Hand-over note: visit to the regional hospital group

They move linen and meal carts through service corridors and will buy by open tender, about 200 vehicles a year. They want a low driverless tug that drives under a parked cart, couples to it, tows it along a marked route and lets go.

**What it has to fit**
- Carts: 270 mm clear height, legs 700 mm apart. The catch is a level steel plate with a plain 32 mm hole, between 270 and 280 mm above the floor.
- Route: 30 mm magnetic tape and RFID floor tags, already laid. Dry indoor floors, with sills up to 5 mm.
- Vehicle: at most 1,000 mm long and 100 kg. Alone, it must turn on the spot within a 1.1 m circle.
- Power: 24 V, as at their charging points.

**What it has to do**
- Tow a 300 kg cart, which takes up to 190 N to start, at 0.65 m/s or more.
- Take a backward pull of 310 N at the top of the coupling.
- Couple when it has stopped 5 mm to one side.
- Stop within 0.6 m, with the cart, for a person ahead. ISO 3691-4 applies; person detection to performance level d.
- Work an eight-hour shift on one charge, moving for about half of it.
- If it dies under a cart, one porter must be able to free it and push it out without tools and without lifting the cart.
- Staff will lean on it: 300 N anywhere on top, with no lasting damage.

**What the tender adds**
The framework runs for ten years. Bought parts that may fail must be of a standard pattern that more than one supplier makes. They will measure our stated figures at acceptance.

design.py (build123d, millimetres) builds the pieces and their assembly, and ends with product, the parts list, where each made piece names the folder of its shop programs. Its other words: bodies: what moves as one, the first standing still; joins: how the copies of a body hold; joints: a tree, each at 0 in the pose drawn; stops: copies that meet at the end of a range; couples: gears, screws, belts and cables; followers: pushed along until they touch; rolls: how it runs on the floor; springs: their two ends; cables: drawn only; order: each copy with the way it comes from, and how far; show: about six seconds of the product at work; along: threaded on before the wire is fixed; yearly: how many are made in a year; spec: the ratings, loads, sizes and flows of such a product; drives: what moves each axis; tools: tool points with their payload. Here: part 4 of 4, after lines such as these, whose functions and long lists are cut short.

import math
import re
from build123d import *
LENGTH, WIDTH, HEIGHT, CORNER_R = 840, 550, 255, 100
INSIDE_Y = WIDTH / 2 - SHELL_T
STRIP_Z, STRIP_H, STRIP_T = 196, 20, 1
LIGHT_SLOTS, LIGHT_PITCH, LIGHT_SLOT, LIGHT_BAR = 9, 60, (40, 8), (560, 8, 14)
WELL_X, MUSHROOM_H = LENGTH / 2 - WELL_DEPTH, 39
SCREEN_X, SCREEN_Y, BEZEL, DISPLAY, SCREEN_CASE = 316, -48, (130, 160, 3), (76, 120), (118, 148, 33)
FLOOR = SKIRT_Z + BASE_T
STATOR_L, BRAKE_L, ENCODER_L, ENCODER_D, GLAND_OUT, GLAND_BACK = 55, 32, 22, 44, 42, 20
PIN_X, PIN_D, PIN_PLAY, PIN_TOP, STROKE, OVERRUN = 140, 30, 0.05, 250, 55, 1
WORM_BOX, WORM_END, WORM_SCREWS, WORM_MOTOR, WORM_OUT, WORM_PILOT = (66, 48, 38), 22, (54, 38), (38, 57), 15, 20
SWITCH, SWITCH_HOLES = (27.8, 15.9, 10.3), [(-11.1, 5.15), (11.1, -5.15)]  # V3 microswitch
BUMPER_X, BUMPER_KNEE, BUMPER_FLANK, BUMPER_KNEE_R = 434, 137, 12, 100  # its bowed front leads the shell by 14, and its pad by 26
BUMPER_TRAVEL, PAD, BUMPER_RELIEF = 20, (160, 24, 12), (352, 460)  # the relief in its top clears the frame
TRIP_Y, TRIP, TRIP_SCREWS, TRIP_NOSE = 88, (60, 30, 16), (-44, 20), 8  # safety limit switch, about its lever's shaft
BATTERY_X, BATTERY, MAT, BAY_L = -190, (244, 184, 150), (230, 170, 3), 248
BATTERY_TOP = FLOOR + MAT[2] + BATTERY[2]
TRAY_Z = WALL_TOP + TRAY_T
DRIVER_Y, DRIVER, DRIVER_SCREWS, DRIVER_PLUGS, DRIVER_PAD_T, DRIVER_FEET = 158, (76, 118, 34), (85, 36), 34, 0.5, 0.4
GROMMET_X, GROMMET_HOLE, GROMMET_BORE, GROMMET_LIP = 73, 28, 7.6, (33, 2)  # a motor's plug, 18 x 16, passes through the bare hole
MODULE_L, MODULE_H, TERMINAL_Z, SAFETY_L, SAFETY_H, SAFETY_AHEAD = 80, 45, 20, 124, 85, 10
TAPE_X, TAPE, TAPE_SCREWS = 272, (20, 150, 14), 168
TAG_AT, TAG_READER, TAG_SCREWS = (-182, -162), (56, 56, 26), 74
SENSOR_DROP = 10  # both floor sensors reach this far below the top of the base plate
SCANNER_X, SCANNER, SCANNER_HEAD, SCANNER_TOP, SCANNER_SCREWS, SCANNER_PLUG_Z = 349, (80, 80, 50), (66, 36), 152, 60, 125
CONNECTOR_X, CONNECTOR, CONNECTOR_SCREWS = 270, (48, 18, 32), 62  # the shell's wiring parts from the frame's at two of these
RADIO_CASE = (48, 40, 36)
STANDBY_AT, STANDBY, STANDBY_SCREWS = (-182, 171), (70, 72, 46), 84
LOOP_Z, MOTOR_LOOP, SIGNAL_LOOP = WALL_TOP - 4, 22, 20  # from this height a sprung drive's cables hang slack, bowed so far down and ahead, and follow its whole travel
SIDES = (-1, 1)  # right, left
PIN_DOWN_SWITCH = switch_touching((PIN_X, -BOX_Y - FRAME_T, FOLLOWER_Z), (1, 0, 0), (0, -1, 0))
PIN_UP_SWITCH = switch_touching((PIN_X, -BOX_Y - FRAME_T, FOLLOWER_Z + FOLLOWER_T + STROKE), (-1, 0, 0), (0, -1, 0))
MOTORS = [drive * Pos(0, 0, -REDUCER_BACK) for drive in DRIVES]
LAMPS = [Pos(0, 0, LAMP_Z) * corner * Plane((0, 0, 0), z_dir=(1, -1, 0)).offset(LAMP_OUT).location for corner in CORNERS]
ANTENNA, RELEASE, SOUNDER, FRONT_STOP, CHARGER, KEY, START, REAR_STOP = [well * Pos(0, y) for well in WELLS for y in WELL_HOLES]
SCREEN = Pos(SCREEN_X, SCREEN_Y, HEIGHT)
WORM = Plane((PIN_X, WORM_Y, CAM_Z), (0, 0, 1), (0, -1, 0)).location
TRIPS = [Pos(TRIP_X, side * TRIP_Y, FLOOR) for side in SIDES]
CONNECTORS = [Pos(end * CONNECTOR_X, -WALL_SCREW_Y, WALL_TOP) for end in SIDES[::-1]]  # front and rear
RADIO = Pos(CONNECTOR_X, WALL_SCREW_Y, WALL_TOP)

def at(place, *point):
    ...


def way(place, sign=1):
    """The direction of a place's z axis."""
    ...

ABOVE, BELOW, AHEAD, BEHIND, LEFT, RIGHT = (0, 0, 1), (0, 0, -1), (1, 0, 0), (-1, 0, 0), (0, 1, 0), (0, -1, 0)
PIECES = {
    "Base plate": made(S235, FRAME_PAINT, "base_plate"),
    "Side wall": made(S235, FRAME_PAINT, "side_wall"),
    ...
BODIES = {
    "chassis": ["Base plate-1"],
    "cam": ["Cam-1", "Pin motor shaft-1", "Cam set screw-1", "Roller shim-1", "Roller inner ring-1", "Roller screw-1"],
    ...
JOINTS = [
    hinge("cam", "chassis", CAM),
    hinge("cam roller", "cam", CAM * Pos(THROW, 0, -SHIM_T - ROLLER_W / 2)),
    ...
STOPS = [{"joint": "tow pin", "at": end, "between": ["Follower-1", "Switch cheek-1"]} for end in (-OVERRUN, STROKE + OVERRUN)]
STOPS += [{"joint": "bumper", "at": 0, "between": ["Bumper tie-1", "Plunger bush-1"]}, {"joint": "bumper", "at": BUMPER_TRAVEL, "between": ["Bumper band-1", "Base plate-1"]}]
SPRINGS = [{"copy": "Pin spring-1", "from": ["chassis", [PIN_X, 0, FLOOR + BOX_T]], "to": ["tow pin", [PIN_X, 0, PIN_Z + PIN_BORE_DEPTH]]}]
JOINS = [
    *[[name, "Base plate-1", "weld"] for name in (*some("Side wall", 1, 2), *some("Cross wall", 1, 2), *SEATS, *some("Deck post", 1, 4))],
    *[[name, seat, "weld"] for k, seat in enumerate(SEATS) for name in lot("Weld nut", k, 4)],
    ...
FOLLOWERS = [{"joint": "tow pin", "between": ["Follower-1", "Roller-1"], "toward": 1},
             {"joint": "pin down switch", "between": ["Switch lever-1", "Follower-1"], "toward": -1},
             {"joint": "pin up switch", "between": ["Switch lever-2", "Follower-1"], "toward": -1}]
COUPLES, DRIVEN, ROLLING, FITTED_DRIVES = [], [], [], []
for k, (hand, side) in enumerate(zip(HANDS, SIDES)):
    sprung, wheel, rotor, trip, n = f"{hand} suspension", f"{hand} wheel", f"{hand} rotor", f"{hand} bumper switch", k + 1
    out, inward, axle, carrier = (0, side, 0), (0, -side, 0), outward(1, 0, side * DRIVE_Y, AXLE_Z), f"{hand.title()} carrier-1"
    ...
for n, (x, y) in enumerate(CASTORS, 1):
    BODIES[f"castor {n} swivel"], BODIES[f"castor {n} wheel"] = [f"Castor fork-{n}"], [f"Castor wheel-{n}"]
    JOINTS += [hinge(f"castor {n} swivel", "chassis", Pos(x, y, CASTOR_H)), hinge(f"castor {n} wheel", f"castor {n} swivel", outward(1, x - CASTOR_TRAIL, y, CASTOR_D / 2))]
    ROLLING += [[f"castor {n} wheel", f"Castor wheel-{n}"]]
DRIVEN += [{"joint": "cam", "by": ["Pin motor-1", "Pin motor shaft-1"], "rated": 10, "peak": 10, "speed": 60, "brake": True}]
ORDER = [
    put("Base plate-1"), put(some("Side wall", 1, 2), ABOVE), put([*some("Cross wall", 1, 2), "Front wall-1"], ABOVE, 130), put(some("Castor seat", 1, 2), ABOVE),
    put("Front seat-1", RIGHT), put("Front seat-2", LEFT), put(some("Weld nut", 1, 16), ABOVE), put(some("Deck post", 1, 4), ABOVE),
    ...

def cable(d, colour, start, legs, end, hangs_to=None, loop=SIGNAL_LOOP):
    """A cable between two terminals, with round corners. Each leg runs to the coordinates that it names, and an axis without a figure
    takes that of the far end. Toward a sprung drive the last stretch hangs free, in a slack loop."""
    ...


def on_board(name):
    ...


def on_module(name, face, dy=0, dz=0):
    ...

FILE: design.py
def on_safety(face, dy, dz, name="Safety controller"):
    return Axis(on_module(name, face, dy, dz).position + (SAFETY_AHEAD + face * (SAFETY_L - MODULE_L) / 2, 0, 0), (face, 0, 0))


def on_socket(n, dx, face):
    return Axis(at(CONNECTORS[n], dx, face * CONNECTOR[1] / 2, CONNECTOR[2] / 4), (0, face, 0))


def on_plug(n, dx):
    return Axis(at(CONNECTORS[n], dx, 0, CONNECTOR[2]), ABOVE)


def on_driver(side, plug):
    at_ends = {"motor": (1, 0), "plus": (1, DRIVER_PLUGS + 4), "minus": (1, DRIVER_PLUGS - 4), "safety": (-1, 5 * side), "link": (-1, -5 * side)}
    if plug in at_ends:
        end, y = at_ends[plug]
        point, out = (end * (DRIVER[0] / 2 + 10), y, 21), (end, 0, 0)
    else:
        point, out = ({"bus": -20, "encoder": 20}[plug], 0, DRIVER[2] + 6), ABOVE
    return Axis(Vector(point) + (0, side * DRIVER_Y, TRAY_Z + DRIVER_FEET), out)


def on_battery(end, y):
    return Axis((BATTERY_X + end * (BATTERY[0] / 2 - (6 if end > 0 else 12)), y, BATTERY_TOP + 8), (end, 0, 0))


def on_switch(place, tag=-1.5):
    return Axis(at(place, SWITCH[0] / 2 + 8, tag, SWITCH[2] / 2), place.x_axis.direction)


def behind(place, depth, dz=0):
    return Axis(Vector(at(place, 0, 0, -depth)) + (0, 0, dz), way(place, -1))


def on_bar(side, end):
    return Axis((end * LIGHT_BAR[0] / 2, side * (INSIDE_Y - LIGHT_BAR[1] / 2), STRIP_Z), (end, 0, 0))


MOTOR_GLANDS = [Axis(at(motor, GLAND_OUT, 0, -GLAND_BACK), AHEAD) for motor in MOTORS]
ENCODER_GLANDS = [Axis(at(motor, GLAND_OUT - 10, 0, -STATOR_L - BRAKE_L - ENCODER_L / 2), AHEAD) for motor in MOTORS]
BRAKE_GLANDS = [Axis(at(motor, GLAND_OUT, 0, -STATOR_L - BRAKE_L / 2), AHEAD) for motor in MOTORS]
TRIP_GLANDS = [Axis(at(trip, TRIP_NOSE - TRIP[0] - 8, 0, TRIP[2] / 2), BEHIND) for trip in TRIPS]
PIN_MOTOR_TAGS = Axis(at(WORM, WORM_END - WORM_BOX[0] - WORM_MOTOR[1] - 3, 10, -WORM_BOX[2] / 2), WORM.y_axis.direction)
SCREEN_PLUG = Axis(at(SCREEN, -40, 0, -SCREEN_CASE[2] - 5), BELOW)
TAPE_PLUG = Axis((TAPE_X, 0, FLOOR + TAPE[2] - SENSOR_DROP + 10), ABOVE)
TAG_PLUG = Axis((*TAG_AT, FLOOR + TAG_READER[2] - SENSOR_DROP + 10), ABOVE)
SCANNER_PLUG, SCANNER_SIGNALS = (Axis((SCANNER_X, side * (SCANNER[1] / 2 + 8), SCANNER_PLUG_Z), (0, side, 0)) for side in SIDES)
RADIO_PLUG, RADIO_AERIAL = Axis(at(RADIO, 0, 0, RADIO_CASE[2] + 6), ABOVE), Axis(at(RADIO, RADIO_CASE[0] / 2, -10, RADIO_CASE[2] / 2), AHEAD)
STANDBY_PLUG = Axis((*STANDBY_AT, FLOOR + STANDBY[2] + 6), ABOVE)

# Rails: the battery gives 25.6 V, 60 A (120 A peak) through the 63 A main breaker. Minus is never switched: every load returns to the return terminal.
#   Drive rail, 24 V, 30 A (60 A peak): 40 A breaker and the contactor's two bridged poles, to the servo drivers, whose signals and logic are isolated from it.
#     The precharge relay lies across the contactor, and fills the drivers' capacitors through 10 ohm (2.6 A) for 0.3 s before that closes.
#   Control rail, 24 V, 6 A breaker: to the converter and the safety controller (1.6 A with extension, scanner, brakes, contactor, drivers' logic and standby charger).
#   Board rail, 24 V, 2.5 A: from the converter to the board (2.2 A at most), which makes its own 5 V and 3.3 V.
#   Safe rail, 24 V, 1.5 A: the board rail, through the safety controller's relay, to the pin motor.
#   Standby rail, 25.6 V, 2.2 A at most: from the standby pack through the key's recover contact to the recovery relay, both brakes and the pin motor.
# Each wheel motor (11 A, 27 A peak) hangs on its driver by the orange cable, and its encoder by the green one. The drivers are set to 9 N m at the wheel, just under its grip.
# The board commands the drivers and reads the tape sensor over CAN; screen, tag reader and radio are on RS-485. Its transistors switch the pin motor (on a ramp),
# the lamps, the light bars and the sounder; its inputs read both pin switches, the brake release, and the scanner's two signal outputs, on their own cable.
# The safety controller stops the vehicle without the board. Its 6 outputs: two STO channels (each to both drivers), two brake coils (0.3 A each), contactor, precharge relay.
# It uses 12 of its 20 inputs: both stop buttons and both bumper switches (two channels each), brake release, charging pilot, start and the contactor's mirror contact.
# Its extension takes the scanner's two OSSDs, and picks the field by 4 of its 8 outputs, to suit the speed that both encoders give.
#   Warning field: the board slows to 0.3 m/s. Protective field, 0.8 m long at 0.73 m/s: 0.1 m of delay and 0.4 m of braking with the cart.
#   A field stop is of category 1: the drivers brake on rolling wheels, and STO and the brakes follow at standstill, or at once if the encoders show no ramp.
#   It leaves the contactor in and does not latch: once the field has been clear for 2 s, the sounder warns and the vehicle goes on by itself.
#   A stop button, the bumper, the brake release or a plug in the charging socket cuts STO, brakes, contactor and safe rail at once, and latches.
#   Start, in the rear face and out of the field, resets that if all are closed again, the mirror contact too; the vehicle then moves off ahead only.
#   With the drives off, both brakes are lifted for as long as the release is held.
#   With the drives on, it may turn on the spot but not run astern: once the mean of both encoders has gone back 10 mm, STO and the brakes come in at once, and latch.
#   While either wheel runs backward, both are held to 0.1 m/s.
# The narrow field, which the board asks for over CAN between a cart's legs, is held to 0.05 m/s. It is 0.65 m wide and reaches 0.15 m past the bumper,
# so in every field it is the scanner that guards both corners, where the bumper is nearly flush. The bumper backs it up: from that speed it stops the vehicle
# with its cart in 7 mm (3 to trip, 2 of delay, 2 of braking). It leads the shell by more than that over its middle 335, and its pad leads the stop button by 14.
# The key, in the rear face, isolates the vehicle: except at on, the battery's own switch is open. At recover, the standby pack pulls in the recovery relay,
# which takes both brakes and the pin motor off their controllers, lifts the brakes (for 2 hours), and runs the cam until the pin down switch opens.
# A dead vehicle so lets go of its cart and is pushed out from under it, with the hatch shut.
# The harness is tied to the walls, posts and plate; its ties are left out
CABLES = [
    cable(6, "red", on_battery(1, 69), "x-48 y108z232 x211 y z", on_module("Main breaker", 1)),  # battery plus, 10 mm2
    cable(6, "black", on_battery(1, 51), "x42 yz", on_module("Return terminal", -1)),  # battery minus, 10 mm2
    cable(6, "red", on_module("Main breaker", -1, 0, -12), "x81 yz", on_module("Drive breaker", -1, 0, 12)),  # to the drive breaker
    cable(3, "red", on_module("Main breaker", -1, 4, 18), "x92 y", on_module("Control breaker", -1, -4, 18)),  # to the control breaker
    cable(6, "red", on_module("Drive breaker", 1, 0, 12), "x206 y", on_module("Contactor", 1, -9, 12)),  # drive plus
    cable(5, "red", on_module("Contactor", -1, -9, 14), "x80 yz", on_driver(-1, "plus")),  # right driver's plus, 4 mm2
    cable(5, "black", on_module("Return terminal", -1, 0, 14), "x85 yz", on_driver(-1, "minus")),  # right driver's minus, 4 mm2
    cable(5, "red", on_module("Contactor", -1, 9, 14), "x71 yz", on_driver(1, "plus")),  # left driver's plus, 4 mm2
    cable(5, "black", on_module("Return terminal", -1, 0, 21), "x66 yz", on_driver(1, "minus")),  # left driver's minus, 4 mm2
    cable(3, "red", on_module("Contactor", 1, -9, -12), "x194 y", on_module("Precharge relay", 1, 0, -12)),  # to the precharge relay
    cable(3, "red", on_module("Precharge relay", -1, 0, 21), "x92 yz", on_module("Contactor", -1, -4, 21)),  # and from it
    cable(3, "red", on_module("Control breaker", 1, 0, -12), "x219 z203 y z", on_module("Converter", 1, 10)),  # control plus
    cable(3, "black", on_module("Return terminal", 1, -4, 18), "x216 z220 y z", on_module("Converter", 1, 2)),  # control minus
    cable(3, "grey", on_module("Converter", 1, -8, -14), "x226 y", on_safety(1, 14, -14)),  # both go on to the safety controller
    cable(4, "grey", on_module("Converter", -1, 7, 14), "x87 yz183 x", on_board("supply")),  # 24 V to the board
    cable(6, "black", behind(CHARGER, 25), "x-346 x-320z", on_battery(-1, 75)),  # charging, 2 x 2.5 mm2
    cable(4, "grey", behind(KEY, 36), "x-340 x-316z", on_battery(-1, 25)),  # the key wakes the battery
    cable(7, "orange", on_driver(-1, "motor"), f"x{GROMMET_X} z{LOOP_Z}", MOTOR_GLANDS[0], "right suspension", MOTOR_LOOP),  # right motor's phases
    cable(5, "green", on_driver(-1, "encoder"), f"z217 x64y-38 z{LOOP_Z}", ENCODER_GLANDS[0], "right suspension"),  # right encoder
    cable(4, "yellow", on_module("Recovery relay", -1, -6, 21), f"x72 y-92 z{LOOP_Z}", BRAKE_GLANDS[0], "right suspension"),  # right brake
    cable(4, "violet", on_board("right driver"), "z211 xy", on_driver(-1, "bus")),  # right driver's CAN
    cable(7, "orange", on_driver(1, "motor"), f"x{GROMMET_X} z{LOOP_Z}", MOTOR_GLANDS[1], "left suspension", MOTOR_LOOP),  # left motor's phases
    cable(5, "green", on_driver(1, "encoder"), f"z224 x64y38 z{LOOP_Z}", ENCODER_GLANDS[1], "left suspension"),  # left encoder
    cable(4, "yellow", on_module("Recovery relay", -1, 6, 21), f"x88 y-81z211 x64y z{LOOP_Z}", BRAKE_GLANDS[1], "left suspension"),  # left brake
    cable(5, "yellow", on_safety(-1, 18, 46), "x66 yz", on_module("Recovery relay", -1, 0, 14)),  # both brake outputs, and the control rail for the standby pack's charger
    cable(4, "violet", on_board("left driver"), "z211 xy", on_driver(1, "bus")),  # left driver's CAN
    cable(6, "yellow", on_safety(-1, -14, 38), "x-74 yz", on_driver(-1, "safety")),  # STO, the drivers' logic supply, both encoders' signals and CAN
    cable(4, "yellow", on_driver(-1, "link"), "x-62 y", on_driver(1, "link")),  # the left driver's share of these
    cable(5, "yellow", on_safety(1, 14, 48), "x233 y z", on_module("Contactor", 1, 9, 0)),  # contactor's coil and mirror contact
    cable(3, "yellow", on_safety(1, 6, 54), "x232 y z", on_module("Precharge relay", 1, 0, 20)),  # precharge relay's coil
    cable(6, "yellow", on_safety(1, 0, 30, "Safety extension"), "x236 z x", SCANNER_PLUG),  # scanner: supply, OSSDs and field selection
    cable(5, "yellow", on_safety(1, -14, -6), "x233 y-79 z56 x308 x330yz", TRIP_GLANDS[0]),  # right bumper switch
    cable(5, "yellow", on_safety(1, -14, 6), "x233 y79 z56 x308 x330yz", TRIP_GLANDS[1]),  # left bumper switch
    cable(4, "yellow", on_board("safety"), "z y", on_safety(-1, 0, 18)),  # safe rail
    cable(4, "grey", on_board("fields"), "z179 x87y89 x307 z x", SCANNER_SIGNALS),  # scanner: warning field and stop
    cable(4, "black", on_board("pin motor"), "z211 x84y-78 yz", on_module("Recovery relay", -1, 6, 7)),  # pin motor, through the recovery relay
    cable(4, "black", on_module("Recovery relay", 1, 6, 21), "x220 y89z230 x108 yz", PIN_MOTOR_TAGS),
    cable(4, "black", on_module("Recovery relay", 1, 6, 10), "x197 y-92 z x170y", on_switch(PIN_DOWN_SWITCH, 4.5)),  # in recovery it returns through the pin down switch's NC contact
    cable(5, "black", on_module("Recovery relay", -1, -6, 7), "x59 y100z217 x-40 xy", STANDBY_PLUG),  # standby pack: its output and its charger's supply
    cable(4, "grey", on_board("pin up"), "z185 x74y z154 x115 z", on_switch(PIN_UP_SWITCH)),  # pin up
    cable(4, "grey", on_board("pin down"), "z191 x74y-28 z140 y-92 x165z y", on_switch(PIN_DOWN_SWITCH)),  # pin down
    cable(4, "violet", on_board("tape"), "z200 x80 y-92 x240 xy", TAPE_PLUG),  # tape sensor
    cable(4, "grey", on_board("tags"), "z193 x-56y-112 xy", TAG_PLUG),  # tag reader
    cable(4, "grey", on_board("screen"), "z193 x80 y-92 x246 xy", SCREEN_PLUG),  # touchscreen
    cable(4, "grey", on_board("radio"), "z207 y-30 x59y91 x200 xy", RADIO_PLUG),  # radio
    cable(3, "black", RADIO_AERIAL, "x311 yz", behind(ANTENNA, 14)),  # antenna
    # from the frame to the shell's two connectors
    cable(6, "yellow", on_safety(1, 14, 22), "x z", on_socket(0, -12, -1)),  # front stop and brake release
    cable(4, "grey", on_board("release"), "z213 x48y-92 x z", on_socket(0, -10, 1)),  # brake release's signal
    cable(4, "grey", on_board("sounder"), "z199 x80 y65 x y-84 z", on_socket(0, 18, 1)),  # sounder
    cable(4, "white", on_board("left lamps"), "z207 x80y65 x y-84 z", on_socket(0, 12, 1)),  # left lamps and light bar
    cable(4, "white", on_board("right lamps"), "z207 x80y-65 x242 z x", on_socket(0, 2, 1)),  # right lamps and light bar
    cable(6, "yellow", on_safety(-1, 14, 53), "x55 x20y-150 x z", on_socket(1, 12, -1)),  # rear stop, start and charging pilot
    cable(4, "black", on_module("Recovery relay", -1, 0, 1), "x55 z220 x-4y-155 x z", on_socket(1, -12, -1)),  # the key's recover contact
    # in the shell
    cable(4, "yellow", on_plug(0, 8), "z200 x310 y z", behind(FRONT_STOP, 47, -10)),  # front stop
    cable(4, "grey", on_plug(0, 18), "z195 x325 y x342z", behind(RELEASE, 36)),  # brake release
    cable(4, "grey", on_plug(0, -2), "z206 x318 y z", behind(SOUNDER, 36)),  # sounder
    cable(4, "white", on_plug(0, -10), "z212 y-150 z x295", behind(LAMPS[0], 42, -5)),  # right lamps and light bar, in a chain
    cable(4, "white", on_bar(-1, 1), "x294 y-172z x317", behind(LAMPS[0], 42, 5)),
    cable(4, "white", on_bar(-1, -1), "x-294 y-172z x-317", behind(LAMPS[2], 42, 5)),
    cable(4, "white", on_plug(0, -18), "z230 y172 z x317", behind(LAMPS[1], 42, -5)),  # left lamps and light bar, in a chain
    cable(4, "white", on_bar(1, 1), "x294 y172z x317", behind(LAMPS[1], 42, 5)),
    cable(4, "white", on_bar(1, -1), "x-294 y172z x-317", behind(LAMPS[3], 42, 5)),
    cable(4, "yellow", on_plug(1, -14), "z204 x-326 yz", behind(REAR_STOP, 47, -10)),  # rear stop
    cable(4, "grey", on_plug(1, 0), "z212 x-332 y z", behind(START, 36)),  # start and reset
    cable(4, "black", on_plug(1, 8), "z198 y-100 x-318y z", behind(KEY, 36, -6)),  # the key's recover contact
    cable(3, "yellow", on_plug(1, 16), "z197 x-357y-97 z148 y z", behind(CHARGER, 25, -7)),  # charging pilot
]

product = {
    "name": "Low-profile under-cart AGV with a lifting tow pin",
    "yearly": 200,
    "pieces": PIECES,
    "bodies": BODIES,
    "joins": JOINS,
    "joints": JOINTS,
    "stops": STOPS,
    "couples": COUPLES,
    "followers": FOLLOWERS,
    "springs": SPRINGS,
    "drives": DRIVEN,
    "tools": [{"on": "Tow pin-1", "at": [PIN_X, 0, PIN_TOP], "payload_kg": 0}],  # its payload is a towed cart of 300 kg, which stands on its own wheels
    "rolls": {"along": list(AHEAD), "wheels": ROLLING},  # it also steers and spins by the difference of its two wheels' speeds
    "cables": CABLES,
    "order": ORDER,
    "show": [{"move": {"roll": 400}, "seconds": 1.5}, {"move": {"cam": 180}, "seconds": 1.5}, {"light": True, "seconds": 0.3},
             {"move": {"roll": 900}, "seconds": 1.7}, {"move": {"cam": 360}, "seconds": 1.5}],
    "spec": {"size": [BUMPER_X + PAD[2] + WELL_X + MUSHROOM_H, WIDTH + 2 * STRIP_T, HEIGHT + BEZEL[2]], "volts": 24, "run_hours": 8,
             "grams": 80000,
             "loads": [{"on": "Tow pin-1", "newtons": 310, "way": list(BEHIND), "at": [PIN_X, 0, PIN_TOP]}],
             "work": [{"drive": "cam", "by": "motor", "out": "tow pin", "travel": STROKE, "rated": 10000}]},
}
